**Background**
School bands and music services need a B-flat cornet for learners from about ten years old, sold with its own hard carrying case. Pupils carry it daily, clean it themselves and handle it roughly. The price must suit schools: this is a low- to middle-priced instrument.

**Goals**
- Sounds in B flat at A = 440 Hz, and tunes down by at least 40 cents.
- Three finger valves lower the pitch by two, one and three semitones, each within 15 cents. The player can correct combined valves while playing.
- Button force of 1 to 3.5 N with the valves upright.
- The trade's medium bore, 11.5 to 11.9 mm, through slides and valves. Bell rim 110 to 135 mm.
- Water drains without dismantling. Valves and slides come out by hand for cleaning.

**Constraints**
- Volume: 3,000 a year.
- Takes a standard cornet mouthpiece shank: taper 1:20, 8.6 mm at the small end, entering 26 mm.
- Cornet without mouthpiece: at most 460 mm long and 1.3 kg.
- Shut case, handle hanging: at most 520 x 350 x 175 mm.
- Airtight at 0.2 bar blowing pressure, with slides staying where set.
- Loads: 50 N on the bell rim or mouthpiece end, along the valves; 30 N from the right little finger; 30 N from the finger that corrects pitch; 100 N on the case handle; 20 N on the edge of the open lid.
- Environment: breath moisture, sweat, school stores and buses.
- The maker is a general brass-instrument works with machining, tube and sheet forming, joining and finishing. Foundries, spring makers, plastics and foam converters, textile firms and hardware dealers supply it.

**Design reasoning**

**How much tube, and how to fold it**

B flat at 116.5 Hz needs an acoustic length of 343 / (2 x 116.5) = 1.47 m. The mouthpiece and end effects supply part of it, so I draw 1.36 m of tube.

With only two bows of 52 mm radius, 1360 - 2 x 164 = 1032 mm is left for three straight runs. The best split makes the instrument about 422 mm long, but one of the bows would have to be the tuning slide. I add a further turn, the tuning crook, between the front bow and the valves. The front bow then stays fixed and can carry the little finger's hook. The length is 413 mm, from the rear bow to the bell rim.

Air runs through the leadpipe, front bow, tuning slide and entry bend into valve 3. It leaves valve 1 through the rear bow and bell.

| Choice | Kept | Rejected, and why |
|---|---|---|
| Valve type | pistons | rotors: each needs a linkage, and a pupil cannot lift them out to oil |
| Return spring | above the piston | below: the pressed spring is 15.5 mm long, but at most 4.5 mm is free there, and water collects |
| Piston | solid, cross-drilled; must give way, see the check against the brief | shell with brazed liners: lighter and full bore, but many more joints |
| Cornet in case | lying on its side | valves upright: 158 mm of valve plus 24 mm of floor and lining exceeds 175 mm |
| Case halves | formed shells in metal frames | injection moulding: two very large tools for 3,000 a year |

**Valves that a child can press**

The axes are 25 mm apart. The 23 mm bottom caps leave 2 mm between them. Casings are bored 17 mm and pistons ground to 16.97 mm; oil in that 0.03 mm is the seal.

The stroke must clear one port before the next opens. Casing ports are 11.7 mm and piston holes 10.5 mm, so anything under 11.1 mm would connect two ways. I use 15 mm, which leaves up to 3.9 mm of land.

Each windway is two drilled holes meeting at an elbow. In piston 1 two windways pass with their axes only 11.3 mm apart. Holes of 11.7 mm would break into each other, so I accept 10.5 mm.

The spring has 0.5 mm wire, 6 mm mean diameter and 20 coils. Its rate is 70,000 x 0.5⁴ / (8 x 6³ x 20) = 0.127 N/mm. Compressed 17.5 mm at rest and 32.5 mm when pressed, it gives 2.2 and 4.1 N. The moving parts weigh about 0.11 kg, which takes off 1.1 N. The finger feels 1.1 to 3.0 N.

A guide through the slotted barrel stops rotation. Its two tabs differ in width, so the assembled piston goes into its casing only one way round.

**Slides: length, grip and correction**

Sliding tubes are 12.69 mm in 12.73 mm bores, with grease between. The outer tubes are too wide for the air, so with the slides home the inner ones reach the casings, or the bends soldered into the outer tubes. The third slide's fixed inner tubes are 110 mm long for this; 58 mm, as on the first slide, would leave 52 mm of each leg at 12.7 mm. Blowing pushes a slide out with 2 x 0.02 x 126 = 5 N, which the grease must hold.

| Valve | Slide path + extra path in piston | Fall in pitch, on 1.47 m |
|---|---|---|
| 1 | 164 + 14 mm | 198 cents |
| 2 | 78 + 18 mm | 110 cents |
| 3 | 266 + 19 mm | 307 cents |

Valve 3 is deliberately long. Valves 1 and 3 together are still about 26 cents sharp, and a shorter slide would worsen that. The player throws the third slide by a ring, whose bar clamps where it suits the hand. The tubes part after 40 mm; the worst combination needs about 25 mm. Legs 6 mm longer would let valve 3 fall 319 cents, 4 too many, and leave valves 2 and 3 together about 11 cents flat, which the slide cannot raise. As drawn, those two fall 399 cents, so the slide should have only sharp combinations to correct. That rests on 1 cent, so the slides' lengths must be worked out again with the shell pistons' windways.

**Water**

Drains sit on the front bow and the third crook. Pressure lifts each cork with 0.02 x 8 = 0.16 N. The key spring is estimated to press with 1.2 N, still to be tested.

**Carrying the bell and mouthpiece**

The bell overhangs its front brace by 222 mm. At 50 N, its 0.5 mm wall there sees 11,100 / 134 = 83 MPa. The two bell braces are 50 mm apart, so the front one carries 272 N. Braces to the valve block therefore have 6 mm posts; those between slide legs have 4 mm.

If the cross brace carried nothing, the leadpipe would see 50 x 130 / 50 = 130 MPa at its last bore step. The finger hook sees about 30 x 22 / 4.5 = 150 MPa where it leaves the bow. Annealed C260 yields at only about 100 to 150 MPa, half-hard at about 350. The hook, leadpipe and bell stem must therefore be left work-hardened; the model does not give their temper yet.

**A case around a 121 mm bell**

Lying flat, the bell stands upright in a well. There are 131 mm between the well's lining and the lid's. The open lid's frames meet only a few millimetres from the hinge axis, so a strap takes the push at a 63 mm lever: 20 x 284 / 63 = 90 N.

**Materials and processes at 3,000 a year**

| Pieces | Material | Process and what it asks |
|---|---|---|
| Casings, balusters, barrels, caps, buttons, spacers, nipples | brass C360 | turned; thread reliefs and open-ended keyways |
| Pistons | nickel silver | solid: turned, drilled, ground; shells: drilled tube, liners brazed in, then ground; lands between ports |
| Stems, receiver | nickel silver | turned |
| Outer and sliding tubes | brass C260; nickel silver on the tuning slide's outers | cut from stock tube; square or notched ends |
| Large bows, tuning crook, entry bend | brass C260 | bent tube; straights between bends |
| Valve crooks | brass C260 | pressed halves, brazed; too tight to bend |
| Leadpipe | brass C260 | turned, with a stepped bore |
| Bell | brass C260 | spun from one disc, rim rolled over wire |
| Braces, bridges, levers, bar holder | brass CC754S | cast; seats and pivots drilled after |
| Valve and key springs | stainless 304 and 301 | coiled |
| Guides, mouthpiece socket | acetal, ABS | moulded with draft |
| Case shells | ABS | vacuum formed; 3° draft, large radii |
| Case frames | aluminium 6061-T4 | extruded, bent soft |
| Cradle and lid pad; covers and strap | foam; fabric | moulded or cut; formed or cut |

I buy the hinges, latches, keepers, handle, rivets, washers, rubber feet and water-key screws.

**Hot joints first**

1. Silver-braze casings, spacers and knuckles, and the liners into the shell pistons, so that later soft soldering does not loosen them.
2. Solder on the outer tubes, braces, entry bend, leadpipe group and bell group.
3. Buff and lacquer, with bores, slides and threads masked.
4. Fit pistons, caps and buttons, then the greased slides and water keys.
5. Frame the shells, rivet the hardware, and glue in the linings.

**Check against the brief**

| Target | Verdict |
|---|---|
| B flat at A = 440 | to be tested; 1.36 m of tube |
| Tunes down 40 cents | met: an 18 mm pull gives 42, with 32 mm still engaged |
| Valve intervals within 15 cents | calculated: all three meet it; valve 2 is furthest off, by 10 |
| Correction while playing | calculated: met, as 40 mm of throw lowers the sharp combinations that use valve 3, which need up to 25 mm, and none is flat; valves 2 and 3 together have only 1 cent to spare. Valves 1 and 2 together are 4 cents sharp, which the slide cannot reach and the player's lip must correct |
| Button force 1 to 3.5 N | calculated: 1.1 to 3.0 N with the solid pistons; to be recalculated for the shells, and friction to be tested |
| Bore 11.5 to 11.9 mm | met through the slides when they are home, 11.7; missed in pistons, 10.5. In its normal setting the tuning slide stands 3 mm out, which leaves about 3.5 mm of each leg at 12.7, and pulling any slide opens such a gap |
| Bell rim | met: 121 mm |
| Draining | partly met: water keys on the front bow and third slide; the first and second slides must be pulled out to empty. Will the buyer accept that, as is usual on cornets, or pay for two more water keys and a moved second slide, whose crook is only about 7 mm from the lower tuning tube, too close for a key? |
| Cleaning | met: pistons and slides pull out by hand |
| Mouthpiece | met: 1:20 taper to 8.6 mm at 26 mm |
| Length 460 mm | met: 413 mm |
| Mass 1.3 kg | missed: about 1.4 kg (valves 0.75, tubes 0.37, bell 0.16, rest 0.11) |
| Case size | met: about 460 x 315 x 155 mm |
| 0.2 bar, slides holding | to be tested |
| All handling loads | to be tested, including the ring clamp's grip |
| Moisture, sweat, stores and buses | not shown: lacquer and stainless springs are chosen for it, but the lacquer's wear under sweaty hands and the packed case's resistance to knocks must be tested before release |
| Price | not costed |

The solid pistons cause both the narrow bore and much of the excess mass. They must give way to the shells with brazed liners, with windways spaced afresh for at least 11.5 mm and 0.09 kg saved. Whether the liners fit is still to be laid out: with walls of 0.3 mm, axes that now pass 11.3 mm apart need 12.1. The change costs more joints and a recalculated valve spring, as lighter pistons take less off the button force. Other trade-offs are the leadpipe's steps where a drawn pipe would taper smoothly, and a rear bow of constant bore. Spinning the bell's long stem from a disc needs repeated annealing. The tuning slide has only 3 mm of inward travel from its normal setting.

I have yet to draw the shell pistons with their spring in the model that follows. It cannot be released without them, nor before the buyer has answered on draining.

design.py (build123d, millimetres) builds the pieces and their assembly, and ends with product, the parts list, where each made piece names the folder of its shop programs. Part 1 of 2:

FILE: design.py
"""The cornet's own frame: x toward the bell's mouth, z along the valves, origin on the axis of valve 2.
Case halves are drawn with the rim's face at z = 0 and the floor below it."""
from math import atan, ceil, cos, degrees, hypot, radians, sin, sqrt, tan

from build123d import *


# Tubing
BORE, TUBE, SLEEVE = 11.7, 12.7, 14
SLEEVE_BORE, SLIDING = 12.73, 12.69  # a slide's outer tube is reamed and its inner one ground; grease fills the gap
SOLDER_BORE = 12.8  # takes a bent or pressed end of 1/2 inch tube
LAP, FERRULE, SLIDE_TUBE, SHORT_TUBE, LONG_TUBE = 5, 10, 58, 15, 110
SOLDER_GAP, SADDLE = 0.06, 7.5  # play of a spigot; how near a notched tube comes to the casing's axis

# Valves
PITCH, STROKE = 25, 15
VALVE_X = {1: -PITCH, 2: 0, 3: PITCH}
CASING, CASING_BORE, BALUSTER, BALUSTER_BORE = 21, 17, 22, 19.2
CASING_END, CASING_FOOT, BALUSTER_FOOT, CASING_TOP, BALUSTER_TOP = -34, -28.5, 54, 60, 96
CAP, BOTTOM_CAP = 23, 9
CAP_THREAD, FINE, CAP_HOLE, CAP_HOLLOW, VENT = 20, 0.75, 6.6, 16, 4
TOP_TAP, BOTTOM_TAP, BARREL_TAP, STEM_TAP = 7.5, 6.7, 13, 6.5  # depths of the tapped holes
CAP_SPIGOT, STEM_SPIGOT, SPRING_POCKET = 6, 11.5, 7  # the stem's thread runs down round the spring
FELT_SEAT, CAP_FELT, STEM_FELT, CAP_ROOF = 98.5, (20, 7, 1.5), (13, 6, 2), 97  # felts: outside, hole, thickness
BUTTON_Z, INLAY, INLAY_SEAT = FELT_SEAT + CAP_FELT[2] + STROKE, (13, 1.5), 4.5
STEM, STEM_THREAD, COLLAR_Z = 6, 9, 93
PISTON, PISTON_END, PISTON_TOP, SKIRT = 16.97, -18, 46, 14
BARREL, BARREL_BORE, BARREL_FOOT, SLOT = 11, 8.2, 42, (53, 76)
LEDGE, GUIDE, KEYWAYS = 55, 2.5, (4.1, 3.1)  # unlike keyways let a piston in one way round only
SPRING, SPRING_WIRE, SPRING_TOP = 6.5, 0.5, 88
SPRING_COILS, SPRING_FREE = 20, 48  # 1 to 3 N at the button, over the piston's weight
SPACER_Z, TOP_SPACER_Z = (-20, 36), 87.5

# Air path: a port is (bearing about the casing, height)
SLIDES = {1: (180, -8, 13), 2: (250, -3, 18), 3: (0, -1, 18)}  # bearing, lower leg, upper leg
SLIDE_END = {1: 64, 2: 21, 3: 81}  # where the fixed tubes end, from the casing's axis
KNUCKLE_Z, ENTRY_Z, TAIL_Z = (5, -4), 7, -7
INLET = {1: (0, KNUCKLE_Z[0]), 2: (0, KNUCKLE_Z[1]), 3: (270, ENTRY_Z)}
OUTLET = {1: (90, TAIL_Z), 2: (180, KNUCKLE_Z[0]), 3: (180, KNUCKLE_Z[1])}
WINDWAY = 10.5
ELBOWS = {1: ((1, -2, -1), (0, 0, 24), (-2, 1, 12)), 2: ((0, 0, 0), (2, 0, 13), (0, 0, 26)), 3: ((0, -1, 1), (0, 0, 28), (0, 2, 15))}

# Leadpipe, front bow and tuning slide
LEAD_Y, LEAD_Z, LEAD_END, LEAD_TIP = -22, 81.5, 20, 9.6
RECEIVER_X, RECEIVER, RECEIVER_D = -143, 44, 12.5
SHANK_TIP, SHANK_DEPTH = 8.6, 26  # cornet mouthpiece shank, taper 1:20
LEAD_STEPS = ((8.6, 142), (9.2, 102), (10, 70), (10.8, 37))
TUNE_Y, TUNE_LO, TUNE_HI, TUNE_X, TUNE_OUT = -38, -22, 41, -70, 3
TUNE_R, ENTRY_R = 21.5, 22  # the bender's clamp needs a straight between two bends, so the entry has only one
TUNE_TUBE = 58.5  # the bends in its end all but meet the slide's inner tubes when these are home
BOW_X, BOW_R = 25, hypot(LEAD_Y - TUNE_Y, LEAD_Z - TUNE_LO) / 2
HOOK = (2.5, 5)

# Bell
BELL_X, BELL_Y, BELL_Z, BELL_WALL, BELL_CONE, RIM_WIRE = -115, 25, 78.5, 0.5, 1.1, 1.5
FLARE = (229, (3.3, 1170), (14.5, 130), (41, 45), (8, 145))  # the inside: straight stem, then (angle, radius)
RIM_CURL, RIM_HOOP = (295, RIM_WIRE / 2 + BELL_WALL + 0.02), 359.8
REAR_X, TAIL_Y, TAIL_R = -117, 31, 22

# Braces, third slide ring and water keys
FOOT, POST = 1, 4
MAIN_POST = 6  # braces to a casing carry the bell and the leadpipe
FIRST_BRACE_X, THIRD_BRACE_X, CROSS_BRACE_X = -54, (91, 129), (-86, -51)
THROW_TUBE, HOLDER_BOSS = 44.5, 8
BAR, BAR_Z, BAR_X, BAR_NICKS, NICK_Z = 4, 10.3, (79, 151), (141, 145), 2.3
RING, RING_BORE, RING_WIDTH = 23, 20.4, 5
RING_AT = Vector(BAR_X[0] + 4, 0, (BAR + RING) / 2 - 0.4)
THIRD_CROOK, THROW = SLIDE_END[3] + THROW_TUBE + 1, THROW_TUBE - 4.5  # the third slide leaves its fixed tubes after THROW
DRAIN, DRAIN_ANGLE, NIPPLE, NIPPLE_BORE, CORK, PIVOT = 4, -60, 4, 2.5, (7.5, 2), 6.5
EARS, FORK, LEVER = (4.8, 7.1), 7.6, 12  # widths
KEY_SEAT, KEY_ROOF = 1.6, 9.05  # where the spring's legs bear, above the tube
COIL, COIL_WIRE, COIL_PITCH, COIL_TURNS, COIL_LEGS = 1.7, 0.7, 0.72, 5, ((40, 5.2), (7.4, 4))  # legs: spread, length
COIL_PRELOAD, CORK_SQUEEZE = 35, 0.2  # the spring presses the cork onto the nipple's narrow rim with 1.2 N or more
KEYS = {"Main": (BOW_R, -43, 23, 19.5), "Third": ((SLIDES[3][2] - SLIDES[3][1]) / 2, -12, 60, 25)}  # bend radius, pivot's bearing, tail's arc, swing

# Case
CASE, DRAFT, RIM_Z = (458, 282), 3, 90
CORNER = 24  # as tight as the frame's profile bends
BASE_DEPTH, LID_DEPTH = 87, 65
SHELL, FEET = 2, 3
FRAME, FRAME_DEPTH, FRAME_LEG, FRAME_WEB, LIP = 4.6, 13, 1.2, 3.7, 2.5
PLUSH, LINING, LID_LINING, LID_PAD, PAD_INSET, FLAP = 3, 6.6, 6.6, 6, 17, (1.5, 400)
DECK_Z, DECK_EDGE = 86, 2.5
POCKET = ((-211, -86), (-181, -86), (-136, -35), (211, -35), (211, 43), (127, 99), (-150, 74), (-211, 49))
POCKET_FLOOR = ((-240, 13), (-191, 13), (-155, 64), (10, 64), (60, 32), (240, 32))  # x, z: wells for the bell and the rear bow
SOCKET_AT, SOCKET, SOCKET_FLANGE, SOCKET_DEPTH = (-191, 102), 20, 34, 30
LID_OPEN, HINGE_X, HINGE_KNUCKLE, HINGE_HOLES, FRAME_RIVET = 91, 150, 2.3, (-17, 17), 8.5  # hinges
LATCH_X, LATCH_RIVETS, HANDLE_X, HANDLE_RIVETS, PLATE_RIVET = 149, (-14, 14), 60, (-18, 18), 20
HASP_PIN, HANDLE_PIN = (30, 10), (22, 8)  # below the rim, out from the shell
GRIP, HANDLE_HANG = (21, 90, 30), 25  # thickness, length, reach from the pins
STRAP, STRAP_Y, RIVET_HOLE = (18, 1), (49, 39), 3.1  # the strap's rivets in base and lid
WASHER = (7, 3.2, 0.5)  # ISO 7089 M3, between the strap and its rivet's head


def facing(origin, x_dir, y_dir):
    return Location(Plane(origin, x_dir, Vector(x_dir).cross(Vector(y_dir))))


def polar(radius, angle, z=0):
    return Vector(radius * cos(radians(angle)), radius * sin(radians(angle)), z)


POSE = Pos(-55.5, 13.5, 100) * Rot(0, 0, -1.8) * Rot(-38, 0, 0)
BOW = facing((BOW_X, (LEAD_Y + TUNE_Y) / 2, (LEAD_Z + TUNE_LO) / 2), (1, 0, 0), (0, LEAD_Y - TUNE_Y, LEAD_Z - TUNE_LO))
LEAD_X = RECEIVER_X + SHANK_DEPTH
LEAD_SLOPE = (TUBE - LEAD_TIP) / 2 / (LEAD_END - RECEIVER_X - RECEIVER)
HINGE_Y = CASE[1] / 2 + HINGE_KNUCKLE / cos(radians(DRAFT))
BASE = Pos(0, 0, RIM_Z)
LID = BASE * Pos(0, HINGE_Y) * Rot(-LID_OPEN, 0, 0) * Pos(0, -HINGE_Y) * Rot(0, 180, 0)

# Bent pieces: where each starts, and its moves
FRONT_BOW = (Pos(LEAD_END - BOW_X, BOW_R) * Rot(180, 0, 0), (BOW_X - LEAD_END, (180, BOW_R), BOW_X - TUNE_X - TUNE_TUBE + LAP))
TUNING_CROOK = (Location(), (LAP + 3.5, (90, TUNE_R), TUNE_HI - TUNE_LO - 2 * TUNE_R, (90, TUNE_R), LAP + 3.5))
ENTRY_X, ENTRY_SPAN = TUNE_X + TUNE_TUBE - LAP, Vector(0, -CASING_BORE / 2 - TUNE_Y, ENTRY_Z - TUNE_HI)
ENTRY_BEND = (facing((ENTRY_X, TUNE_Y, TUNE_HI), (1, 0, 0), ENTRY_SPAN), (PITCH - ENTRY_R - ENTRY_X, (90, ENTRY_R), ENTRY_SPAN.length - ENTRY_R + 6))
REAR_SPAN = Vector(0, TAIL_Y - BELL_Y, TAIL_Z - BELL_Z)
REAR_BOW = (facing((BELL_X + LAP, BELL_Y, BELL_Z), (-1, 0, 0), REAR_SPAN),
            (BELL_X + LAP - REAR_X, (180, REAR_SPAN.length / 2), -PITCH - TAIL_R - REAR_X, (90, TAIL_R, REAR_SPAN.get_angle(Vector(0, 1, 0))), TAIL_Y - TAIL_R - 8))
HOOK_R = BOW_R + (TUBE + HOOK[0]) / 2
HOOK_BEND = (Rot(0, 0, 28) * Pos(HOOK_R, 0) * Rot(0, 0, 90), ((11, HOOK_R), 21, (175, 9.5, 180), 4))
FRAME_R = CORNER - FRAME / 2
FRAME_X, FRAME_Y = (size - 2 * CORNER for size in CASE)
FRAME_BEND = (Pos(-0.1, (CASE[1] - FRAME) / 2) * Rot(0, 0, 180),
              (FRAME_X / 2 - 0.1, (90, FRAME_R), FRAME_Y, (90, FRAME_R), FRAME_X, (90, FRAME_R), FRAME_Y, (90, FRAME_R), FRAME_X / 2 - 0.1))
FLAP_BEND = (facing((-5, 120, DECK_Z + FLAP[0] / 2), (0, 1, 0), (0, 0, 1)), (6, (55, 5), 13.4, (55 - DRAFT + LID_OPEN - 90, 5, 180), 30))


def centre_line(start, moves):
    """Along x of start: a number runs straight; (angle, radius, turn) bends toward y, after turning about the stock."""
    here, edges = start, []
    for move in moves:
        if isinstance(move, tuple):
            angle, radius, turn = (*move, 0)[:3]
            here = here * Rot(turn, 0, 0) * Pos(0, radius)
            edges.append(Edge.make_circle(radius, Plane(here), -90, angle - 90))
            here = here * Rot(0, 0, angle) * Pos(0, -radius)
        else:
            edges.append(Edge.make_line(here.position, (here := here * Pos(move, 0)).position))
    return Wire(edges)


def bent_tube(start, moves, outside=TUBE, inside=BORE):
    with BuildPart() as tube:
        with BuildSketch(Plane(start * Plane.YZ.location)):
            Circle(outside / 2)
            if inside:
                Circle(inside / 2, mode=Mode.SUBTRACT)
        sweep(path=centre_line(start, moves))
    return tube.part


def outline(*corners, plane=Plane.XZ):
    """A closed sketch; a third number is the radius of the arc that arrives at that corner."""
    with BuildSketch(plane) as sketch:
        with BuildLine():
            for a, b in zip(corners, corners[1:] + corners[:1]):
                RadiusArc(a[:2], b[:2], b[2]) if len(b) == 3 else Line(a[:2], b)
        make_face()
    return sketch.sketch


def drilling(d, tip, toward, length=30, point=True):
    """The room that a drill leaves: full size from tip on, along toward."""
    with BuildPart() as room:
        revolve(outline((0, -0.3 * d * point), (d / 2, 0), (d / 2, length), (0, length)))
    return room.part.moved(Location(Plane(tip, z_dir=toward)))


def cut(*rooms):
    add(rooms, mode=Mode.SUBTRACT)


def saddle(d, x=0):
    """The casing that a tube's end is notched to fit."""
    return Solid.make_cylinder(d / 2, 60, Plane((x, 0, -30)))


def make_tube(outside, inside, start, end, saddles=(), socket=False):
    with BuildPart() as tube:
        with BuildSketch(Plane.YZ.offset(start)):
            Circle(outside / 2)
            Circle(inside / 2, mode=Mode.SUBTRACT)
        extrude(amount=end - start)
        for x in saddles:
            cut(saddle(CASING, x))
        if socket:
            cut(drilling(SOLDER_BORE, (end - LAP - 1, 0, 0), (1, 0, 0)))
    return tube.part


def make_disc(outside, hole, thickness):
    with BuildPart() as disc:
        with BuildSketch():
            Circle(outside / 2)
            if hole:
                Circle(hole / 2, mode=Mode.SUBTRACT)
        extrude(amount=thickness)
    return disc.part


def ports(n):
    bearing, lower, upper = SLIDES[n]
    return INLET[n], OUTLET[n], (bearing, lower), (bearing, upper)


def windways(n):
    """(mouth, elbow) of each hole: the open way, then into the slide and out of it with the piston down."""
    inlet, outlet, lower, upper = (polar(CASING_BORE / 2, *port) for port in ports(n))
    first, second = (lower, upper) if n == 2 else (upper, lower)
    up = Vector(0, 0, STROKE)
    pairs = (inlet, outlet), (inlet + up, first + up), (second + up, outlet + up)
    return [(mouth, Vector(elbow)) for pair, elbow in zip(pairs, ELBOWS[n]) for mouth in pair]


def casing_section():
    r, thread, spigot = CASING / 2, CAP_THREAD / 2, (BALUSTER_BORE - SOLDER_GAP) / 2
    return outline((CASING_BORE / 2, CASING_END), (thread - 0.5, CASING_END), (thread, CASING_END + 0.5), (thread, CASING_FOOT - 2), (thread - 0.6, CASING_FOOT - 1.2),
                   (thread - 0.6, CASING_FOOT), (r, CASING_FOOT), (r, BALUSTER_FOOT), (spigot, BALUSTER_FOOT), (spigot, CASING_TOP), (CASING_BORE / 2, CASING_TOP))


def make_casing(n):
    with BuildPart() as casing:
        revolve(casing_section())
        cut(*(drilling(BORE, (0, 0, z), polar(1, bearing), point=False) for bearing, z in ports(n)))
        for side, width in zip((-1, 1), KEYWAYS):
            with Locations((0, side * CASING_BORE / 2, LEDGE)):
                Box(width, 5, 10, align=(Align.CENTER, Align.CENTER, Align.MIN), mode=Mode.SUBTRACT)
    return casing.part


def make_baluster():
    r, z = CASING / 2, BALUSTER_FOOT
    with BuildPart() as baluster:
        revolve(outline((BALUSTER_BORE / 2, z), (r, z), (r, z + 0.4), (r, z + 2.8, -1.8), (r, z + 3.4), (r, z + 5.8, -1.8), (r, z + 7),
                        (BALUSTER / 2, z + 17), (BALUSTER / 2, BALUSTER_TOP), (BALUSTER_BORE / 2, BALUSTER_TOP)))
        cut(drilling(CAP_THREAD, (0, 0, BALUSTER_TOP - TOP_TAP), (0, 0, 1), point=False))
    return baluster.part


def spacer_section(casing):
    end, neck = PITCH / 2 - sqrt(casing**2 / 4 - 3.5**2), (PITCH - casing) / 2 - 0.2
    return outline((0, -end), (3.5, -end), (3.5, -neck), (3.5, neck, 1.5 * neck), (3.5, end), (0, end))


def make_spacer(casing):
    with BuildPart() as spacer:
        revolve(spacer_section(casing))
        cut(*(drilling(casing, (-10, 0, side * PITCH / 2), (1, 0, 0)) for side in (-1, 1)))
    return spacer.part


def piston_section():
    r = PISTON / 2
    return outline((0, PISTON_END + 1), (SKIRT / 2, PISTON_END + 1), (SKIRT / 2, PISTON_END), (r - 0.4, PISTON_END), (r, PISTON_END + 0.4), (r, PISTON_TOP - 0.4),
                   (r - 0.4, PISTON_TOP), (BARREL / 2, PISTON_TOP), (BARREL / 2, BARREL_FOOT), (0, BARREL_FOOT))


def make_piston(n):
    with BuildPart() as piston:
        revolve(piston_section())
        for mouth, elbow in windways(n):
            cut(drilling(WINDWAY, elbow, mouth - elbow))
    return piston.part


def barrel_section():
    r, spigot = BARREL / 2, (BARREL - SOLDER_GAP) / 2
    return outline((BARREL_BORE / 2, BARREL_FOOT), (spigot, BARREL_FOOT), (spigot, PISTON_TOP + 1), (r, PISTON_TOP + 1.5), (r, COLLAR_Z), (BARREL_BORE / 2, COLLAR_Z))


def make_barrel():
    with BuildPart() as barrel:
        revolve(barrel_section())
        cut(drilling(STEM_THREAD, (0, 0, COLLAR_Z - BARREL_TAP), (0, 0, 1), point=False))
        with BuildSketch(Plane.XZ), Locations((0, sum(SLOT) / 2)):
            RectangleRounded(KEYWAYS[0], SLOT[1] - SLOT[0], 1.5)
        extrude(amount=BARREL, both=True, mode=Mode.SUBTRACT)
    return barrel.part


def make_guide():
    wide, narrow = (width / 2 - 0.1 for width in KEYWAYS)
    with BuildPart() as guide:
        extrude(outline((-wide, -9.3), (wide, -9.3), (wide, 6.5), (narrow, 7.5), (narrow, 9.3), (-narrow, 9.3), (-narrow, 7.5), (-wide, 6.5), plane=Plane.XY), GUIDE)
        with BuildSketch(Plane.XY.offset(GUIDE)):
            Circle(1.8)
        extrude(amount=1.5, taper=10)
    return guide.part


def make_stem():
    r, thread, collar, end = STEM / 2, STEM_THREAD / 2, CAP_ROOF - STEM_FELT[2], COLLAR_Z - STEM_SPIGOT
    with BuildPart() as stem:
        revolve(outline((0, SPRING_TOP), (SPRING_POCKET / 2, SPRING_TOP), (SPRING_POCKET / 2, end), (thread - 0.5, end), (thread, end + 0.5), (thread, COLLAR_Z - 2),
                        (thread - 0.6, COLLAR_Z - 1.2), (thread - 0.6, COLLAR_Z), (STEM_FELT[0] / 2, COLLAR_Z), (STEM_FELT[0] / 2, collar), (r, collar), (r, BUTTON_Z), (0, BUTTON_Z)))
        cut(drilling(2.5, (0, 0, BUTTON_Z - STEM_TAP - 1.5), (0, 0, 1)), drilling(3, (0, 0, BUTTON_Z - STEM_TAP), (0, 0, 1), point=False))
    return stem.part


def make_top_cap():
    r, thread, z, top = CAP / 2, CAP_THREAD / 2, BALUSTER_TOP, FELT_SEAT + 1
    with BuildPart() as cap:
        revolve(outline((CAP_HOLLOW / 2, z - CAP_SPIGOT), (thread - 0.5, z - CAP_SPIGOT), (thread, z - CAP_SPIGOT + 0.5), (thread, z - 2), (thread - 0.6, z - 1.2), (thread - 0.6, z), (r - 0.5, z), (r - 0.5, z + 0.6),
                        (r - 0.5, top - 0.4, -1.8), (r - 0.5, top), (CAP_FELT[0] / 2, top), (CAP_FELT[0] / 2, FELT_SEAT), (CAP_HOLE / 2, FELT_SEAT),
                        (CAP_HOLE / 2, CAP_ROOF), (CAP_HOLLOW / 2, CAP_ROOF)))
    return cap.part


def make_bottom_cap():
    r, z, floor = CAP / 2, CASING_FOOT, CASING_FOOT - BOTTOM_CAP + 1
    with BuildPart() as cap:
        revolve(outline((VENT / 2, floor - 1), (r - 1, floor - 1), (r, floor), (r, z - 0.4), (r - 0.4, z), (BALUSTER_BORE / 2, z), (BALUSTER_BORE / 2, floor), (VENT / 2, floor)))
        cut(drilling(CAP_THREAD, (0, 0, z - BOTTOM_TAP), (0, 0, 1), point=False))
    return cap.part


def make_button():
    seat = INLAY[0] / 2
    with BuildPart() as button:
        revolve(outline((0, -5), (1.2, -5), (1.5, -4.7), (1.5, -1.7), (1.15, -1.2), (1.15, 0), (7.6, 0), (8, 0.4), (8, 1.4), (8.6, 1.6), (8.6, 3.6, -1.4), (8, 4.2),
                        (7.4, INLAY_SEAT + 1), (seat, INLAY_SEAT + 1), (seat, INLAY_SEAT), (0, INLAY_SEAT)))
    return button.part


def make_receiver():
    r = RECEIVER_D / 2
    with BuildPart() as receiver:
        revolve(outline(((SHANK_TIP + SHANK_DEPTH / 20) / 2, 0), (r - 0.6, 0), (r - 0.2, 0.4), (r - 0.2, 9.5), (r, 12, -2), (r, RECEIVER), (LEAD_TIP / 2, RECEIVER),
                        (LEAD_TIP / 2, SHANK_DEPTH), (SHANK_TIP / 2, SHANK_DEPTH)))
    return receiver.part


def make_leadpipe():
    tip, spigot, end = (LEAD_TIP - SOLDER_GAP) / 2, (BORE - SOLDER_GAP) / 2, LEAD_END - LEAD_X
    with BuildPart() as pipe:
        revolve(outline((0, 0), (tip, 0), (tip, RECEIVER - SHANK_DEPTH), (TUBE / 2, end), (spigot, end), (spigot, end + 4), (0, end + 4)))
        cut(*(drilling(d, (0, 0, end + 4 - depth), (0, 0, 1), depth) for d, depth in LEAD_STEPS))
    return pipe.part


def make_front_bow():
    with BuildPart() as bow:
        add(bent_tube(*FRONT_BOW))
        cut(drilling(DRAIN, polar(BOW_R, DRAIN_ANGLE), polar(1, DRAIN_ANGLE)))
    return bow.part


def make_casing_bend(bend, n):
    with BuildPart() as tube:
        add(bent_tube(*bend))
        cut(saddle(CASING, VALVE_X[n]))
    return tube.part

def crook_bend(n, leg=LAP):
    radius = (SLIDES[n][2] - SLIDES[n][1]) / 2
    return Pos(-leg, -radius), (leg, (180, radius), leg)


def make_crook_half(n, drain=0):
    with BuildPart() as half:  # too tight for the bender: two pressed halves are brazed together
        add(bent_tube(*crook_bend(n)))
        split(bisect_by=Plane.XY)
        if drain:
            cut(drilling(DRAIN, polar(KEYS["Third"][0], drain), polar(1, drain)))
    return half.part


def knob_section():
    return outline((0, -0.6), (2.5, -0.6), (2.5, 0.8), (1.8, 1.6), (1.8, 2.2), (2.6, 3), (0, 7.6, -3))


def make_knob():
    with BuildPart() as knob:
        revolve(knob_section())
        cut(drilling(TUBE, (-10, 0, -TUBE / 2), (1, 0, 0)))
    return knob.part


def bell_line(rim, wall=0):
    """The bell's inside from its small end to the rim or, with the wall, its outside."""
    start = Pos(SOLDER_BORE / 2, 0) * Rot(0, 0, 90 - BELL_CONE) * Rot(180, 0, 0) * Pos(0, wall)
    return centre_line(start, [(move[0], move[1] - wall) if isinstance(move, tuple) else move for move in (*FLARE, rim)])


def bell_radius(x):
    return SOLDER_BORE / 2 + BELL_WALL + (x - BELL_X) * tan(radians(BELL_CONE))

def make_bell(rim=RIM_CURL):
    inside, outside = bell_line(rim), bell_line(rim, BELL_WALL)
    with BuildPart() as bell:
        with BuildSketch(Plane.XZ):
            with BuildLine():
                add([inside, outside])
                for end in (0, 1):
                    Line(inside @ end, outside @ end)
            make_face()
        revolve()
    return bell.part


RIM = bell_line(RIM_CURL).edges().filter_by(GeomType.CIRCLE).sort_by(SortBy.RADIUS)[0].arc_center  # its wire's radius, and its place along the bell


def make_rim_wire():
    with BuildPart() as wire:  # rolled into the rim
        with BuildSketch(Plane.XZ), Locations((RIM.X, 0)):
            Circle(RIM_WIRE / 2)
        revolve(revolution_arc=RIM_HOOP)
    return wire.part


def make_hook():
    with BuildPart() as hook:
        with BuildSketch(Plane(HOOK_BEND[0] * Plane.YZ.location)):
            RectangleRounded(*HOOK, 1)
        sweep(path=centre_line(*HOOK_BEND))
    return hook.part


def seat(r, slope=0):
    """The drill that copes a foot to a tube along x: its size, and a place whose x is its axis."""
    d = ceil(4 * r) / 2
    return d, Pos(0, 0, r) * Rot(0, -degrees(atan(slope)), 0) * Pos(0, 0, -d / 2)


def seat_room(r, slope=0, more=0):
    d, place = seat(r, slope)
    return place * Solid.make_cylinder(d / 2 + more, 44, Plane.YZ.offset(-22))


def diamond(length, width, plane=Plane.XY):
    with BuildSketch(plane) as sketch:
        Polygon((length / 2, 0), (0, width / 2), (-length / 2, 0), (0, -width / 2), align=None)
        fillet(sketch.vertices(), 0.8)
    return sketch.sketch


def foot(r, slope=0, length=16):
    with BuildPart() as plate:
        extrude(diamond(length, 1.5 * r, Plane.XY.offset(0.6 * r)), r)
        add(seat_room(r, slope, FOOT), mode=Mode.INTERSECT)
    return plate.part


def lead_seat(x):
    return LEAD_TIP / 2 + (x - RECEIVER_X - RECEIVER) * LEAD_SLOPE, LEAD_SLOPE


def bell_seat(x):
    return bell_radius(x), tan(radians(BELL_CONE))


CROSS_SPAN = Vector(0, BELL_Y - LEAD_Y, BELL_Z - LEAD_Z)
BRACES = {  # (radius, slope) of the two seats; the far one's place along and across the near one, and its angle
    "First slide brace": ((SLEEVE / 2, 0), (SLEEVE / 2, 0), 0, SLIDES[1][2] - SLIDES[1][1], 0),
    "Third slide brace": ((SLEEVE / 2, 0), (SLEEVE / 2, 0), 0, SLIDES[3][2] - SLIDES[3][1], 0),
    "Tuning brace": ((SLEEVE / 2, 0), (CASING / 2, 0), 0, -TUNE_Y, 90),
    "Leadpipe brace": (lead_seat(0), (BALUSTER / 2, 0), 0, -LEAD_Y, 90),
    "Rear bell brace": (bell_seat(-PITCH), (BALUSTER / 2, 0), 0, BELL_Y, 90),
    "Front bell brace": (bell_seat(PITCH), (BALUSTER / 2, 0), 0, BELL_Y, 90),
    "Cross brace": (lead_seat(CROSS_BRACE_X[0]), bell_seat(CROSS_BRACE_X[1]), CROSS_BRACE_X[1] - CROSS_BRACE_X[0], CROSS_SPAN.length, 0),
}


def far_foot(name):
    along, across, angle = BRACES[name][2:]
    return Pos(along, 0, across) * Rot(180, 0, 0) * Rot(0, 0, angle)


def make_brace(name, coped=True):
    near, far, along, across, angle = BRACES[name]
    post = Vector(along, 0, across - near[0] - far[0])
    with BuildPart() as brace:
        with BuildSketch(Plane(Vector(0, 0, near[0]) + post / 2, z_dir=post)):
            Circle((MAIN_POST if angle else POST) / 2)
        extrude(amount=post.length / 2 + 0.5, both=True)
        add([foot(*near), far_foot(name) * foot(*far, 13 if angle else 16)])
        if coped:
            cut(seat_room(*near), far_foot(name) * seat_room(*far))
    return brace.part


def make_holder(drilled=True):
    with BuildPart() as holder:
        add(foot(SLEEVE / 2, length=38))
        with BuildSketch(Plane.XY.offset(5.5)):
            RectangleRounded(17, 7.2, 0.8)
        extrude(amount=BAR_Z - 1.8)
        with BuildSketch(Plane.XY.offset(BAR_Z)):
            Circle(3.2)
        extrude(amount=HOLDER_BOSS)
        with BuildSketch(Plane.YZ), Locations((0, BAR_Z + 0.2)):
            RectangleRounded(BAR + 0.4, BAR + 0.4, 0.5)
        extrude(amount=10, both=True, mode=Mode.SUBTRACT)
        if drilled:
            cut(seat_room(SLEEVE / 2), drilling(3, (0, 0, BAR_Z), (0, 0, 1), point=False))
    return holder.part


def make_thumbscrew():
    with BuildPart() as screw:
        revolve(outline((0, 0), (1.1, 0), (1.5, 0.4), (1.5, 5.8), (1.15, 6.3), (1.15, 7.3), (2.6, 7.3), (2.6, 8.3), (4.6, 9), (4.6, 11.2, -1.6), (0, 12, -14)))
    return screw.part


def make_ring_bar():
    with BuildPart() as bar:
        with BuildSketch(Plane.YZ.offset(BAR_X[0])):
            RectangleRounded(BAR, BAR, 0.5)
        extrude(amount=BAR_X[1] - BAR_X[0])
        cut(drilling(RING, RING_AT - (0, 10, 0), (0, 1, 0)), *(drilling(2, (x, -10, NICK_Z), (0, 1, 0)) for x in BAR_NICKS))
    return bar.part


def make_nipple():
    spigot = (DRAIN - SOLDER_GAP) / 2
    with BuildPart() as nipple:
        revolve(outline((NIPPLE_BORE / 2, -1), (spigot, -1), (spigot, 0), (3.8, 0), (3.8, 0.8), (2.6, 2), (2.6, NIPPLE - 1), (1.6, NIPPLE), (NIPPLE_BORE / 2, NIPPLE)))
    return nipple.part


def make_bridge(key, machined=True):
    """About the centre of the bend that it sits on, with the pivot on +x."""
    bend = KEYS[key][0]
    skin = bend + TUBE / 2
    with BuildPart() as bridge:
        extrude(diamond(16, 8.5, Plane.YZ.offset(bend)), TUBE)
        Torus(bend, TUBE / 2 + FOOT + 0.2, mode=Mode.INTERSECT)
        extrude(outline((bend, -2.6), (skin + KEY_SEAT, -2.6), (skin + PIVOT, -2.1), (skin + PIVOT, 2.1, -2.1), (skin + KEY_SEAT, 4), (bend, 4), plane=Plane.XY), EARS[1] / 2, both=True)
        Torus(bend, TUBE / 2, mode=Mode.SUBTRACT)
        if machined:
            with Locations((skin + KEY_SEAT + 5, 0)):
                Box(10, 12, EARS[0], mode=Mode.SUBTRACT)
            cut(drilling(2.1, (skin + PIVOT, 0, -10), (0, 0, 1)))
    return bridge.part


def cork_seat(key):
    bend, pivot = KEYS[key][:2]
    return Plane(polar(bend + TUBE / 2 + NIPPLE + CORK[1] - CORK_SQUEEZE, DRAIN_ANGLE - pivot), z_dir=polar(-1, DRAIN_ANGLE - pivot))


def make_lever(key, drilled=True):
    bend, pivot, tail, _ = KEYS[key]
    skin, cup = bend + TUBE / 2, DRAIN_ANGLE - pivot
    front, back = (degrees(length / (skin + 10)) for length in (-7, 9))
    spot = lambda height, angle: tuple(polar(skin + height, angle))[:2]
    with BuildSketch() as side:
        with BuildLine():
            Spline(spot(8.6, cup), spot(10.3, cup / 2), spot(11, 0), spot(10.9, tail / 2), spot(10.3, tail))
            Polyline(spot(10.3, tail), spot(9, tail))
            Spline(spot(9, tail), spot(8.9, tail / 2), spot(8.3, 0), spot(7.7, cup / 2), spot(6.9, cup))
            Polyline(spot(6.9, cup), spot(8.6, cup))
        make_face()
    with BuildSketch() as cheek:
        Polygon(spot(9.3, front), spot(9.8, 0), spot(9.7, back), (skin + PIVOT - 2.2, 2), (skin + PIVOT - 2, -2.2), align=None)
        with Locations((skin + PIVOT, 0)):
            Circle(3.1)
    with BuildPart() as cup_body:  # domed over the drill's point, which takes the cork's glue
        revolve(outline((0, 1.2), (CORK[0] / 2 + 1, 1.2), (CORK[0] / 2 + 1, -1), (0, -3.4, 6)))
    with BuildPart() as lever:
        extrude(side.sketch, LEVER / 2, both=True, dir=(0, 0, 1))
        for flank in (-1, 1):
            extrude(outline((0, 0), spot(30, cup - 10), spot(30, front), plane=Plane.XY.offset(flank * 1.8)), 5, dir=(0, 0, flank), mode=Mode.SUBTRACT)
            extrude(Pos(0, 0, flank * FORK / 2) * cheek.sketch, (LEVER - FORK) / 2, dir=(0, 0, flank))
        fillet([e for e in lever.edges().filter_by(GeomType.LINE) if (e.center() - Vector(*spot(9.65, tail), e.center().Z)).length < 0.1 and e.length < 2], 3)
        with Locations((skin + KEY_ROOF - 3, 1)):
            Box(6, 8, FORK, mode=Mode.SUBTRACT)
        add(cork_seat(key) * cup_body.part)
        if drilled:
            cut(drilling(CORK[0], cork_seat(key).origin, cork_seat(key).z_dir, 3))
            cut(drilling(2, (skin + PIVOT, 0, -10), (0, 0, 1)), drilling(2.1, (skin + PIVOT, 0, 0), (0, 0, 1), point=False))
    return lever.part


COIL_WRAP = 360 * COIL_TURNS + 180 - COIL_LEGS[0][0] - COIL_LEGS[1][0]
COIL_RISE = COIL_PITCH * COIL_WRAP / 360


def coil_legs():
    """Root, way and length of the leg on the bridge and of the leg under the lever."""
    (low, low_length), (high, high_length) = COIL_LEGS
    return (polar(COIL, 180 + low, -COIL_RISE / 2), polar(1, 90 + low), low_length), (polar(COIL, -high, COIL_RISE / 2), polar(1, 90 - high), high_length)


def make_key_spring():
    with BuildPart() as spring:
        Cylinder(COIL + COIL_WIRE / 2 + 0.02, COIL_RISE + COIL_WIRE + 0.04)
        Cylinder(COIL - COIL_WIRE / 2 - 0.02, 10, mode=Mode.SUBTRACT)
        add([drilling(COIL_WIRE, *leg, point=False) for leg in coil_legs()])
    return spring.part


def make_key_screw():
    with BuildPart() as screw:  # locks where its plain shank meets the lever's tapped cheek
        revolve(outline((0, -LEVER), (1, -LEVER), (1, 0), (2.3, 0), (2.3, 0.7), (0, 1.3, -5)))
        with Locations((0, 0, 1.2)):
            Box(0.5, 6, 1.2, mode=Mode.SUBTRACT)
    return screw.part


def plan(inset, z):
    with BuildSketch(Plane.XY.offset(z)) as sketch:
        RectangleRounded(CASE[0] - 2 * inset, CASE[1] - 2 * inset, CORNER - inset)
    return sketch.sketch


def tray(inset, top, floor, edge):
    """A drafted body between two depths below the rim; inset is measured at the rim."""
    with BuildPart() as body:
        extrude(plan(inset + top * tan(radians(DRAFT)), -top), top - floor, taper=DRAFT)
        fillet(body.edges().group_by(Axis.Z)[0], edge)
    return body.part


def wall(bearing, along, inset=FRAME_LEG):
    """On a wall of a case half at the rim's height: y up the wall, z out of it. Bearing 0 is the front."""
    return Rot(0, 0, bearing) * Pos(along, inset - CASE[bearing % 180 == 0] / 2) * Rot(90 + DRAFT, 0, 0)


def frame_rivets(lid):
    """On the frame's outside: the hinges' rivets, then the strap's."""
    hinges = [wall(180, side * HINGE_X + x, 0) for side in (-1, 1) for x in HINGE_HOLES]
    return [place * Pos(0, -FRAME_RIVET) for place in (*hinges, wall(270, -STRAP_Y[1], 0) if lid else wall(90, STRAP_Y[0], 0))]


def plate_rivets(lid):
    rows = ((LATCH_X, LATCH_RIVETS), (HANDLE_X, HANDLE_RIVETS))[:1 if lid else 2]
    return [wall(0, side * middle + x) * Pos(0, -PLATE_RIVET) for middle, holes in rows for side in (-1, 1) for x in holes]


def rivet_holes(places):
    return [place * drilling(RIVET_HOLE, (0, 0, -8), (0, 0, 1), 10) for place in places]


def shell_body(lid, wall=0, top=FRAME_WEB + 0.3):
    return tray(FRAME_LEG + wall, top, (LID_DEPTH if lid else BASE_DEPTH) - wall, 13 - wall)


def make_shell(lid):
    with BuildPart() as shell:
        add(shell_body(lid))
        cut(shell_body(lid, SHELL), *rivet_holes(frame_rivets(lid) + plate_rivets(lid)))
    return shell.part


def frame_section(lid):
    """(inward from the middle, up): a channel over the shell's edge; the base's lip nests in the lid's rebate."""
    gap, step = FRAME_LEG + SHELL + 0.4, FRAME - 1.3
    face = [(FRAME, -LIP - 0.2), (step - 0.6, -LIP - 0.2), (step - 0.4, 0)] if lid else [(FRAME, LIP), (step + 0.6, LIP), (step, LIP - 1), (step, 0)]
    corners = [(0.4, 0), (0, -0.4), (0, -FRAME_DEPTH), (FRAME_LEG, -FRAME_DEPTH), (FRAME_LEG, -FRAME_WEB), (gap, -FRAME_WEB), (gap, -FRAME_DEPTH), (FRAME, -FRAME_DEPTH), *face]
    return [(u - FRAME / 2 + tan(radians(DRAFT)) * (FRAME_WEB if u == FRAME_LEG else -v), v) for u, v in corners]


def make_frame(lid):
    with BuildPart() as frame:
        sweep(outline(*frame_section(lid), plane=Plane(FRAME_BEND[0] * Plane.YZ.location)), centre_line(*FRAME_BEND))
        cut(*rivet_holes(frame_rivets(lid)))
    return frame.part


def cradle_body(cover):
    """The foam, or with cover its plush: the pocket takes the cornet lying flat, bell to the left."""
    under = PLUSH - cover
    with BuildSketch(Plane.XY.offset(DECK_Z - under)) as pocket:
        Polygon(*POCKET, align=None)
        fillet(pocket.vertices(), 14)
        offset(amount=under)
    with BuildSketch(Plane.XZ) as above_floor:
        Polygon(*POCKET_FLOOR, (POCKET_FLOOR[-1][0], 200), (POCKET_FLOOR[0][0], 200), align=None)
        fillet(above_floor.vertices(), 14)
        offset(amount=under)
    with BuildPart() as room:
        extrude(pocket.sketch, -DECK_Z, taper=DRAFT)
        extrude(above_floor.sketch, CASE[1], both=True, mode=Mode.INTERSECT)
        floor = [edge for face in room.faces() if face.normal_at().Z < -0.2 for edge in face.edges()]
        fillet([edge for edge in floor if floor.count(edge) == 1], 3 + under)
    with BuildPart() as body:
        add(BASE * tray(LINING + under, RIM_Z - DECK_Z + under, BASE_DEPTH - SHELL, 9))
        cut(room.part)
        with BuildSketch(Plane.XY.offset(DECK_Z - under)), Locations(SOCKET_AT):
            Circle(SOCKET / 2 + under)
        extrude(amount=-SOCKET_DEPTH, taper=1, mode=Mode.SUBTRACT)
        fillet(body.faces().sort_by(Axis.Z)[-1].edges(), DECK_EDGE + cover)
    return body.part


def make_cradle_plush():
    with BuildPart() as plush:
        add(cradle_body(PLUSH))
        cut(cradle_body(0))
        split(bisect_by=Plane.XY.offset(POCKET_FLOOR[0][1] - PLUSH))
    return plush.part


def make_lid_pad():
    with BuildPart() as pad:
        extrude(plan(PAD_INSET, SHELL - LID_DEPTH), LID_PAD)
    return pad.part


def liner_room(top=LIP):
    return tray(LID_LINING + PLUSH, top, LID_DEPTH - SHELL - LID_PAD - PLUSH, 9 - PLUSH)


def make_lid_plush():
    with BuildPart() as plush:
        add(tray(LID_LINING, LIP, LID_DEPTH - SHELL - LID_PAD, 9))
        cut(liner_room())
    return plush.part


def make_flap(start, moves, width):
    with BuildPart() as flap:
        with BuildSketch(Plane(start * Plane.YZ.location)):
            Rectangle(FLAP[0], width)
        sweep(path=centre_line(start, moves))
    return flap.part


def make_socket():
    r, flange, depth = SOCKET / 2, SOCKET_FLANGE / 2, SOCKET_DEPTH - 3
    with BuildPart() as socket:
        revolve(outline((0, -depth), (r - 0.5, -depth), (r, 0), (flange, 0), (flange, 0.9), (flange - 1, 1.6, -1.2), (r - 0.5, 1.6), (r - 1.5, 0.6, -1), (r - 2, 1.5 - depth), (0, 1.5 - depth)))
    return socket.part


STRAP_RIVETS = [half * frame_rivets(half is LID)[-1] for half in (BASE, LID)]
STRAP_ENDS = [(place * Pos(0, 0, -FRAME)).position for place in STRAP_RIVETS]
STRAP_SPAN = STRAP_ENDS[1] - STRAP_ENDS[0]


def make_strap():
    with BuildPart() as strap:
        with BuildSketch():
            RectangleRounded(STRAP_SPAN.length + STRAP[0], STRAP[0], 4)
            with GridLocations(STRAP_SPAN.length, 0, 2, 1):
                Circle(RIVET_HOLE / 2, mode=Mode.SUBTRACT)
        extrude(amount=STRAP[1])
    return strap.part


def pin(d, length, y, z, x=0):
    return Solid.make_cylinder(d / 2, length, Plane((x - length / 2, y, z), z_dir=(1, 0, 0)))


def plate(corners, holes, radius=3):
    with BuildPart() as flat:
        with BuildSketch() as sketch:
            Polygon(*corners, *((-x, y) for x, y in corners[::-1]), align=None)
            fillet(sketch.vertices(), radius)
            with Locations(*holes):
                Circle(RIVET_HOLE / 2, mode=Mode.SUBTRACT)
        extrude(amount=1)
    return flat.part


def make_hinge_leaf(fixed):
    y = HINGE_KNUCKLE * tan(radians(DRAFT))
    with BuildPart() as leaf:
        add(plate(((25, -FRAME_DEPTH), (25, -2.5)), [(x, -FRAME_RIVET) for x in HINGE_HOLES], 0.5))
        for x in (-20, 0, 20) if fixed else (-10, 10):
            add(pin(4.4, 9.8, y, HINGE_KNUCKLE, x))
            with Locations((x, -1.5, 0.5)):
                Box(9.8, 3, 1)
        add(pin(2.4 if fixed else 2.5, 49.8, y, HINGE_KNUCKLE), mode=Mode.ADD if fixed else Mode.SUBTRACT)
    return leaf.part


def latch_plate(depth):
    return plate(((9, -depth), (19, -PLATE_RIVET - 3), (19, -FRAME_DEPTH - 0.5)), [(x, -PLATE_RIVET) for x in LATCH_RIVETS], 2)


def make_latch():
    below, out = HASP_PIN
    with BuildPart() as latch:
        add(latch_plate(below + 5))
        with BuildSketch(), Locations((0, -19.5)):
            RectangleRounded(20, 11, 1.5)
        extrude(amount=out - 0.6)
        with Locations((0, 1 - below, out / 2)):
            Box(14, 8, out - 1.2)
        add([pin(6, 14, -below, out), pin(3, 30, -below, out), *(pin(5, 2, -below, out, x) for x in (-14, 14))])
    return latch.part


def make_hasp():
    with BuildPart() as hasp:
        with BuildSketch(Plane.XY.offset(-0.6)) as cover:
            Polygon((12, 4), (15, 30), (13, 58), (-13, 58), (-15, 30), (-12, 4), align=None)
            fillet(cover.vertices().group_by(Axis.Y)[-1], 7)
            with Locations((0, 47.8)):
                RectangleRounded(19, 14, 2, mode=Mode.SUBTRACT)
        extrude(amount=1.2)
        for x in (-11.3, 11.3):
            add(pin(7, 1.4, 0, 0, x))
            with Locations((x, 12, 0)):
                Box(1.4, 24, 4)
        cut(pin(3.2, 30, 0, 0))
    return hasp.part


def make_keeper():
    with BuildPart() as keeper:
        add(latch_plate(29))
        with BuildSketch() as boss, Locations((0, -18.5)):
            Rectangle(18, 9)
            fillet(boss.vertices().group_by(Axis.Y)[0], 4)
        extrude(amount=14)
        with Locations((0, -15, 7)):
            Box(15, 4, 10, mode=Mode.SUBTRACT)
    return keeper.part


def make_handle_bracket():
    below, out = HANDLE_PIN
    with BuildPart() as bracket:
        add(plate(((12, -29), (23, -PLATE_RIVET - 3), (23, -FRAME_DEPTH - 1)), [(x, -PLATE_RIVET) for x in HANDLE_RIVETS]))
        for x in (-10, 10):
            add(pin(9, 1.4, -below, out, x))
            with Locations((x, -below, out / 2)):
                Box(1.4, 9, out)
        add(pin(3, 23, -below, out))
    return bracket.part


def make_handle():
    with BuildPart() as handle:
        with BuildSketch(Plane.XZ), Locations((-HANDLE_X, 0)):
            RectangleRounded(18, 8, 3)
        sweep(path=centre_line(Pos(-HANDLE_X, 0) * Rot(0, 0, -90), (GRIP[2] - 16, (90, 16), 2 * HANDLE_X - 32, (90, 16), GRIP[2] - 16)))
        add([pin(GRIP[0], GRIP[1], -GRIP[2], 0), *(pin(11, 18.2, 0, 0, x) for x in (-HANDLE_X, HANDLE_X))])
        cut(pin(3.2, 150, 0, 0))
    return handle.part


def make_rubber_foot():
    with BuildPart() as pad:
        with BuildSketch():
            Circle(6)
        extrude(amount=-FEET, taper=18)
    return pad.part


def make_rivet(grip):
    with BuildPart() as rivet:
        revolve(outline((0, -grip - 1.8), (2.65, -grip, -2.85), (1.5, -grip), (1.5, 0), (2.65, 0), (0, 1.8, -2.85)))
    return rivet.part


def slide(n, reach=0):
    """Between the legs of a valve's slide: x out along them, y up."""
    bearing, lower, upper = SLIDES[n]
    return Pos(VALVE_X[n], 0, (lower + upper) / 2) * Rot(0, 0, bearing) * Pos(reach, 0) * Rot(90, 0, 0)


def legs(n, reach=0):
    return [POSE * Pos(VALVE_X[n], 0, z) * Rot(0, 0, SLIDES[n][0]) * Pos(reach, 0) for z in SLIDES[n][1:]]


def tuning_legs(x):
    return [POSE * Pos(x, TUNE_Y, z) for z in (TUNE_HI, TUNE_LO)]


def valves(z=0):
    return [POSE * Pos(x, 0, z) for x in VALVE_X.values()]


CROOKS = {n: POSE * slide(n, THIRD_CROOK if n == 3 else SLIDE_END[n] + FERRULE - LAP + 0.2 + LAP) for n in SLIDES}
KEY = {"Main": POSE * BOW * Rot(0, 0, KEYS["Main"][1]), "Third": CROOKS[3] * Rot(0, 0, KEYS["Third"][1])}
PIVOTS = {key: place * Pos(KEYS[key][0] + TUBE / 2 + PIVOT, 0) for key, place in KEY.items()}
HOLDER = POSE * Pos(THIRD_BRACE_X[1], 0, SLIDES[3][2])
RING_BAR = POSE * Pos(0, 0, SLIDES[3][2] + BAR_Z)
ALONG_X, FLIP = Rot(0, 90, 0), Rot(180, 0, 0)
TUNE_FERRULE = TUNE_X - TUNE_OUT - FERRULE
HASPS = [BASE * wall(0, x) * Pos(0, -HASP_PIN[0], HASP_PIN[1]) for x in (-LATCH_X, LATCH_X)]

HANDLE = BASE * wall(0, 0) * Pos(0, -HANDLE_PIN[0], HANDLE_PIN[1])

if __name__ == "__main__":
    baluster, barrel, guide, stem, button = make_baluster(), make_barrel(), make_guide(), make_stem(), make_button()
    top_cap, bottom_cap, spacer, top_spacer = make_top_cap(), make_bottom_cap(), make_spacer(CASING), make_spacer(BALUSTER)
    knuckle = make_tube(TUBE, BORE, SADDLE, PITCH - SADDLE, (0, PITCH))
    spring = make_disc(SPRING, SPRING - 2 * SPRING_WIRE, SPRING_TOP - LEDGE - GUIDE)

    stem_felt, cap_felt, inlay, cork = make_disc(*STEM_FELT), make_disc(*CAP_FELT), make_disc(INLAY[0] - 0.2, 0, INLAY[1]), make_disc(CORK[0], 0, CORK[1])
    outer = {n: make_tube(SLEEVE, SLEEVE_BORE, SADDLE, end, (0,)) for n, end in SLIDE_END.items()}
    slide_tube, short_tube = make_tube(SLIDING, BORE, 0, SLIDE_TUBE), make_tube(SLIDING, BORE, 0, SHORT_TUBE)
    long_tube, tuning_tube = make_tube(SLIDING, BORE, 0, LONG_TUBE), make_tube(SLEEVE, SLEEVE_BORE, 0, TUNE_TUBE, socket=True)
    ferrule, throw_tube = make_tube(SLEEVE, SOLDER_BORE, 0, FERRULE), make_tube(SLEEVE, SLEEVE_BORE, 0, THROW_TUBE, socket=True)
    crook_half, third_brace, tuning_brace = make_crook_half(1), make_brace("Third slide brace"), make_brace("Tuning brace")
    nipple, key_spring, key_screw = make_nipple(), make_key_spring(), make_key_screw()
    latch, hasp, keeper, bracket, rubber_foot = make_latch(), make_hasp(), make_keeper(), make_handle_bracket(), make_rubber_foot()
    fixed_leaf, moving_leaf, long_rivet, short_rivet = make_hinge_leaf(True), make_hinge_leaf(False), make_rivet(FRAME + 1), make_rivet(SHELL + 1.4)
    washer, strap_rivet = make_disc(*WASHER), make_rivet(FRAME + STRAP[1] + WASHER[2])
    assembly = Compound(children=[
        valves()[0] * make_casing(1),  # First casing-1
        valves()[1] * make_casing(2),  # Second casing-1
        valves()[2] * make_casing(3),  # Third casing-1
        *[place * baluster for place in valves()],  # Baluster
        *[POSE * Pos(side * PITCH / 2, 0, z) * ALONG_X * spacer for side in (-1, 1) for z in SPACER_Z],  # Spacer
        *[POSE * Pos(side * PITCH / 2, 0, TOP_SPACER_Z) * ALONG_X * top_spacer for side in (-1, 1)],  # Top spacer
        *[POSE * Pos(VALVE_X[n], 0, z) * knuckle for n, z in zip((1, 2), KNUCKLE_Z)],  # Knuckle
        valves()[0] * make_piston(1),  # First piston-1
        valves()[1] * make_piston(2),  # Second piston-1
        valves()[2] * make_piston(3),  # Third piston-1
        *[place * barrel for place in valves()],  # Spring barrel
        *[place * guide for place in valves(LEDGE)],  # Guide
        *[place * spring for place in valves(LEDGE + GUIDE)],  # Valve spring
        *[place * stem for place in valves()],  # Stem
        *[place * stem_felt for place in valves(CAP_ROOF - STEM_FELT[2])],  # Stem felt
        *[place * top_cap for place in valves()],  # Top cap
        *[place * cap_felt for place in valves(FELT_SEAT)],  # Cap felt
        *[place * button for place in valves(BUTTON_Z)],  # Button
        *[place * inlay for place in valves(BUTTON_Z + INLAY_SEAT)],  # Inlay
        *[place * bottom_cap for place in valves()],  # Bottom cap
        *[place * outer[1] for place in legs(1)],  # First outer tube
        *[place * outer[2] for place in legs(2)],  # Second outer tube
        *[place * outer[3] for place in legs(3)],  # Third outer tube
        *[place * throw_tube for place in legs(3, SLIDE_END[3])],  # Throw tube
        *[place * slide_tube for place in legs(1, SLIDE_END[1] + FERRULE - LAP - SLIDE_TUBE) + tuning_legs(TUNE_FERRULE + LAP)],  # Slide tube
        *[place * long_tube for place in legs(3, SLIDE_END[3] + THROW - LONG_TUBE)],  # Long slide tube
        *[place * short_tube for place in legs(2, SLIDE_END[2] + FERRULE - LAP - SHORT_TUBE)],  # Short slide tube
        *[place * ferrule for place in legs(1, SLIDE_END[1]) + legs(2, SLIDE_END[2]) + tuning_legs(TUNE_FERRULE)],  # Ferrule
        *[CROOKS[n] * side * crook_half for n in (1, 2) for side in (Location(), FLIP)],  # Crook half
        CROOKS[3] * make_crook_half(3, DRAIN_ANGLE),  # Near drain crook half-1
        CROOKS[3] * FLIP * make_crook_half(3, -DRAIN_ANGLE),  # Far drain crook half-1
        CROOKS[2] * Pos((SLIDES[2][2] - SLIDES[2][1] + TUBE) / 2, 0) * ALONG_X * Rot(0, 0, 90) * make_knob(),  # Knob-1
        POSE * Pos(RECEIVER_X, LEAD_Y, LEAD_Z) * ALONG_X * make_receiver(),  # Receiver-1
        POSE * Pos(LEAD_X, LEAD_Y, LEAD_Z) * ALONG_X * make_leadpipe(),  # Leadpipe-1
        POSE * BOW * make_front_bow(),  # Front bow-1
        POSE * BOW * make_hook(),  # Finger hook-1
        *[place * tuning_tube for place in tuning_legs(TUNE_X)],  # Tuning tube
        tuning_legs(TUNE_FERRULE + LAP)[1] * Rot(90, 180, 0) * bent_tube(*TUNING_CROOK),  # Tuning crook-1
        POSE * make_casing_bend(ENTRY_BEND, 3),  # Entry bend-1
        POSE * make_casing_bend(REAR_BOW, 1),  # Rear bow-1
        POSE * Pos(BELL_X, BELL_Y, BELL_Z) * ALONG_X * make_bell(),  # Bell-1
        POSE * Pos(BELL_X + RIM.Y, BELL_Y, BELL_Z) * ALONG_X * make_rim_wire(),  # Rim wire-1
        POSE * Pos(FIRST_BRACE_X, 0, SLIDES[1][1]) * make_brace("First slide brace"),  # First slide brace-1
        *[POSE * Pos(x, 0, SLIDES[3][1]) * third_brace for x in THIRD_BRACE_X],  # Third slide brace
        *[place * Rot(-90, 0, 0) * tuning_brace for place in tuning_legs(-PITCH)],  # Tuning brace
        POSE * Pos(0, LEAD_Y, LEAD_Z) * Rot(-90, 0, 0) * make_brace("Leadpipe brace"),  # Leadpipe brace-1
        POSE * Pos(-PITCH, BELL_Y, BELL_Z) * Rot(90, 0, 0) * make_brace("Rear bell brace"),  # Rear bell brace-1
        POSE * Pos(PITCH, BELL_Y, BELL_Z) * Rot(90, 0, 0) * make_brace("Front bell brace"),  # Front bell brace-1
        POSE * Plane((CROSS_BRACE_X[0], LEAD_Y, LEAD_Z), (1, 0, 0), CROSS_SPAN).location * make_brace("Cross brace"),  # Cross brace-1
        HOLDER * make_holder(),  # Bar holder-1
        HOLDER * Pos(0, 0, BAR_Z + BAR / 2) * make_thumbscrew(),  # Thumbscrew-1
        RING_BAR * make_ring_bar(),  # Ring bar-1
        RING_BAR * Pos(RING_AT) * Rot(0, 0, 90) * make_tube(RING, RING_BORE, -RING_WIDTH / 2, RING_WIDTH / 2),  # Finger ring-1
        *[place * Rot(0, 0, DRAIN_ANGLE - KEYS[key][1]) * Pos(KEYS[key][0] + TUBE / 2, 0) * ALONG_X * nipple for key, place in KEY.items()],  # Nipple
        KEY["Main"] * make_bridge("Main"),  # Main bridge-1
        KEY["Third"] * make_bridge("Third"),  # Third bridge-1
        KEY["Main"] * make_lever("Main"),  # Main lever-1
        KEY["Third"] * make_lever("Third"),  # Third lever-1
        *[place * cork_seat(key).location * cork for key, place in KEY.items()],  # Cork
        *[place * key_spring for place in PIVOTS.values()],  # Key spring
        *[place * Pos(0, 0, LEVER / 2) * key_screw for place in PIVOTS.values()],  # Key screw
        BASE * make_shell(False),  # Base shell-1
        LID * make_shell(True),  # Lid shell-1
        BASE * make_frame(False),  # Base frame-1
        LID * make_frame(True),  # Lid frame-1
        cradle_body(0),  # Cradle-1
        make_cradle_plush(),  # Cradle plush-1
        LID * make_lid_pad(),  # Lid pad-1
        LID * make_lid_plush(),  # Lid plush-1
        make_flap(*FLAP_BEND, FLAP[1]),  # Hinge flap-1
        Pos(*SOCKET_AT, DECK_Z) * make_socket(),  # Mouthpiece socket-1
        Plane(STRAP_ENDS[0] + STRAP_SPAN / 2, STRAP_SPAN, (-1, 0, 0)).location * make_strap(),  # Strap-1
        *[BASE * wall(180, x, 0) * fixed_leaf for x in (-HINGE_X, HINGE_X)],  # Base leaf
        *[LID * wall(180, x, 0) * moving_leaf for x in (HINGE_X, -HINGE_X)],  # Lid leaf
        *[BASE * wall(0, x) * latch for x in (-LATCH_X, LATCH_X)],  # Latch
        *[place * Rot(180 - DRAFT, 0, 0) * hasp for place in HASPS],  # Hasp
        *[LID * wall(0, x) * keeper for x in (LATCH_X, -LATCH_X)],  # Keeper
        *[BASE * wall(0, x) * bracket for x in (-HANDLE_X, HANDLE_X)],  # Handle bracket
        HANDLE * Rot(-HANDLE_HANG, 0, 0) * make_handle(),  # Handle-1
        *[half * place * Pos(0, 0, 1) * long_rivet for half in (BASE, LID) for place in frame_rivets(half is LID)[:-1]],  # Frame rivet
        *[place * strap_rivet for place in STRAP_RIVETS],  # Strap rivet
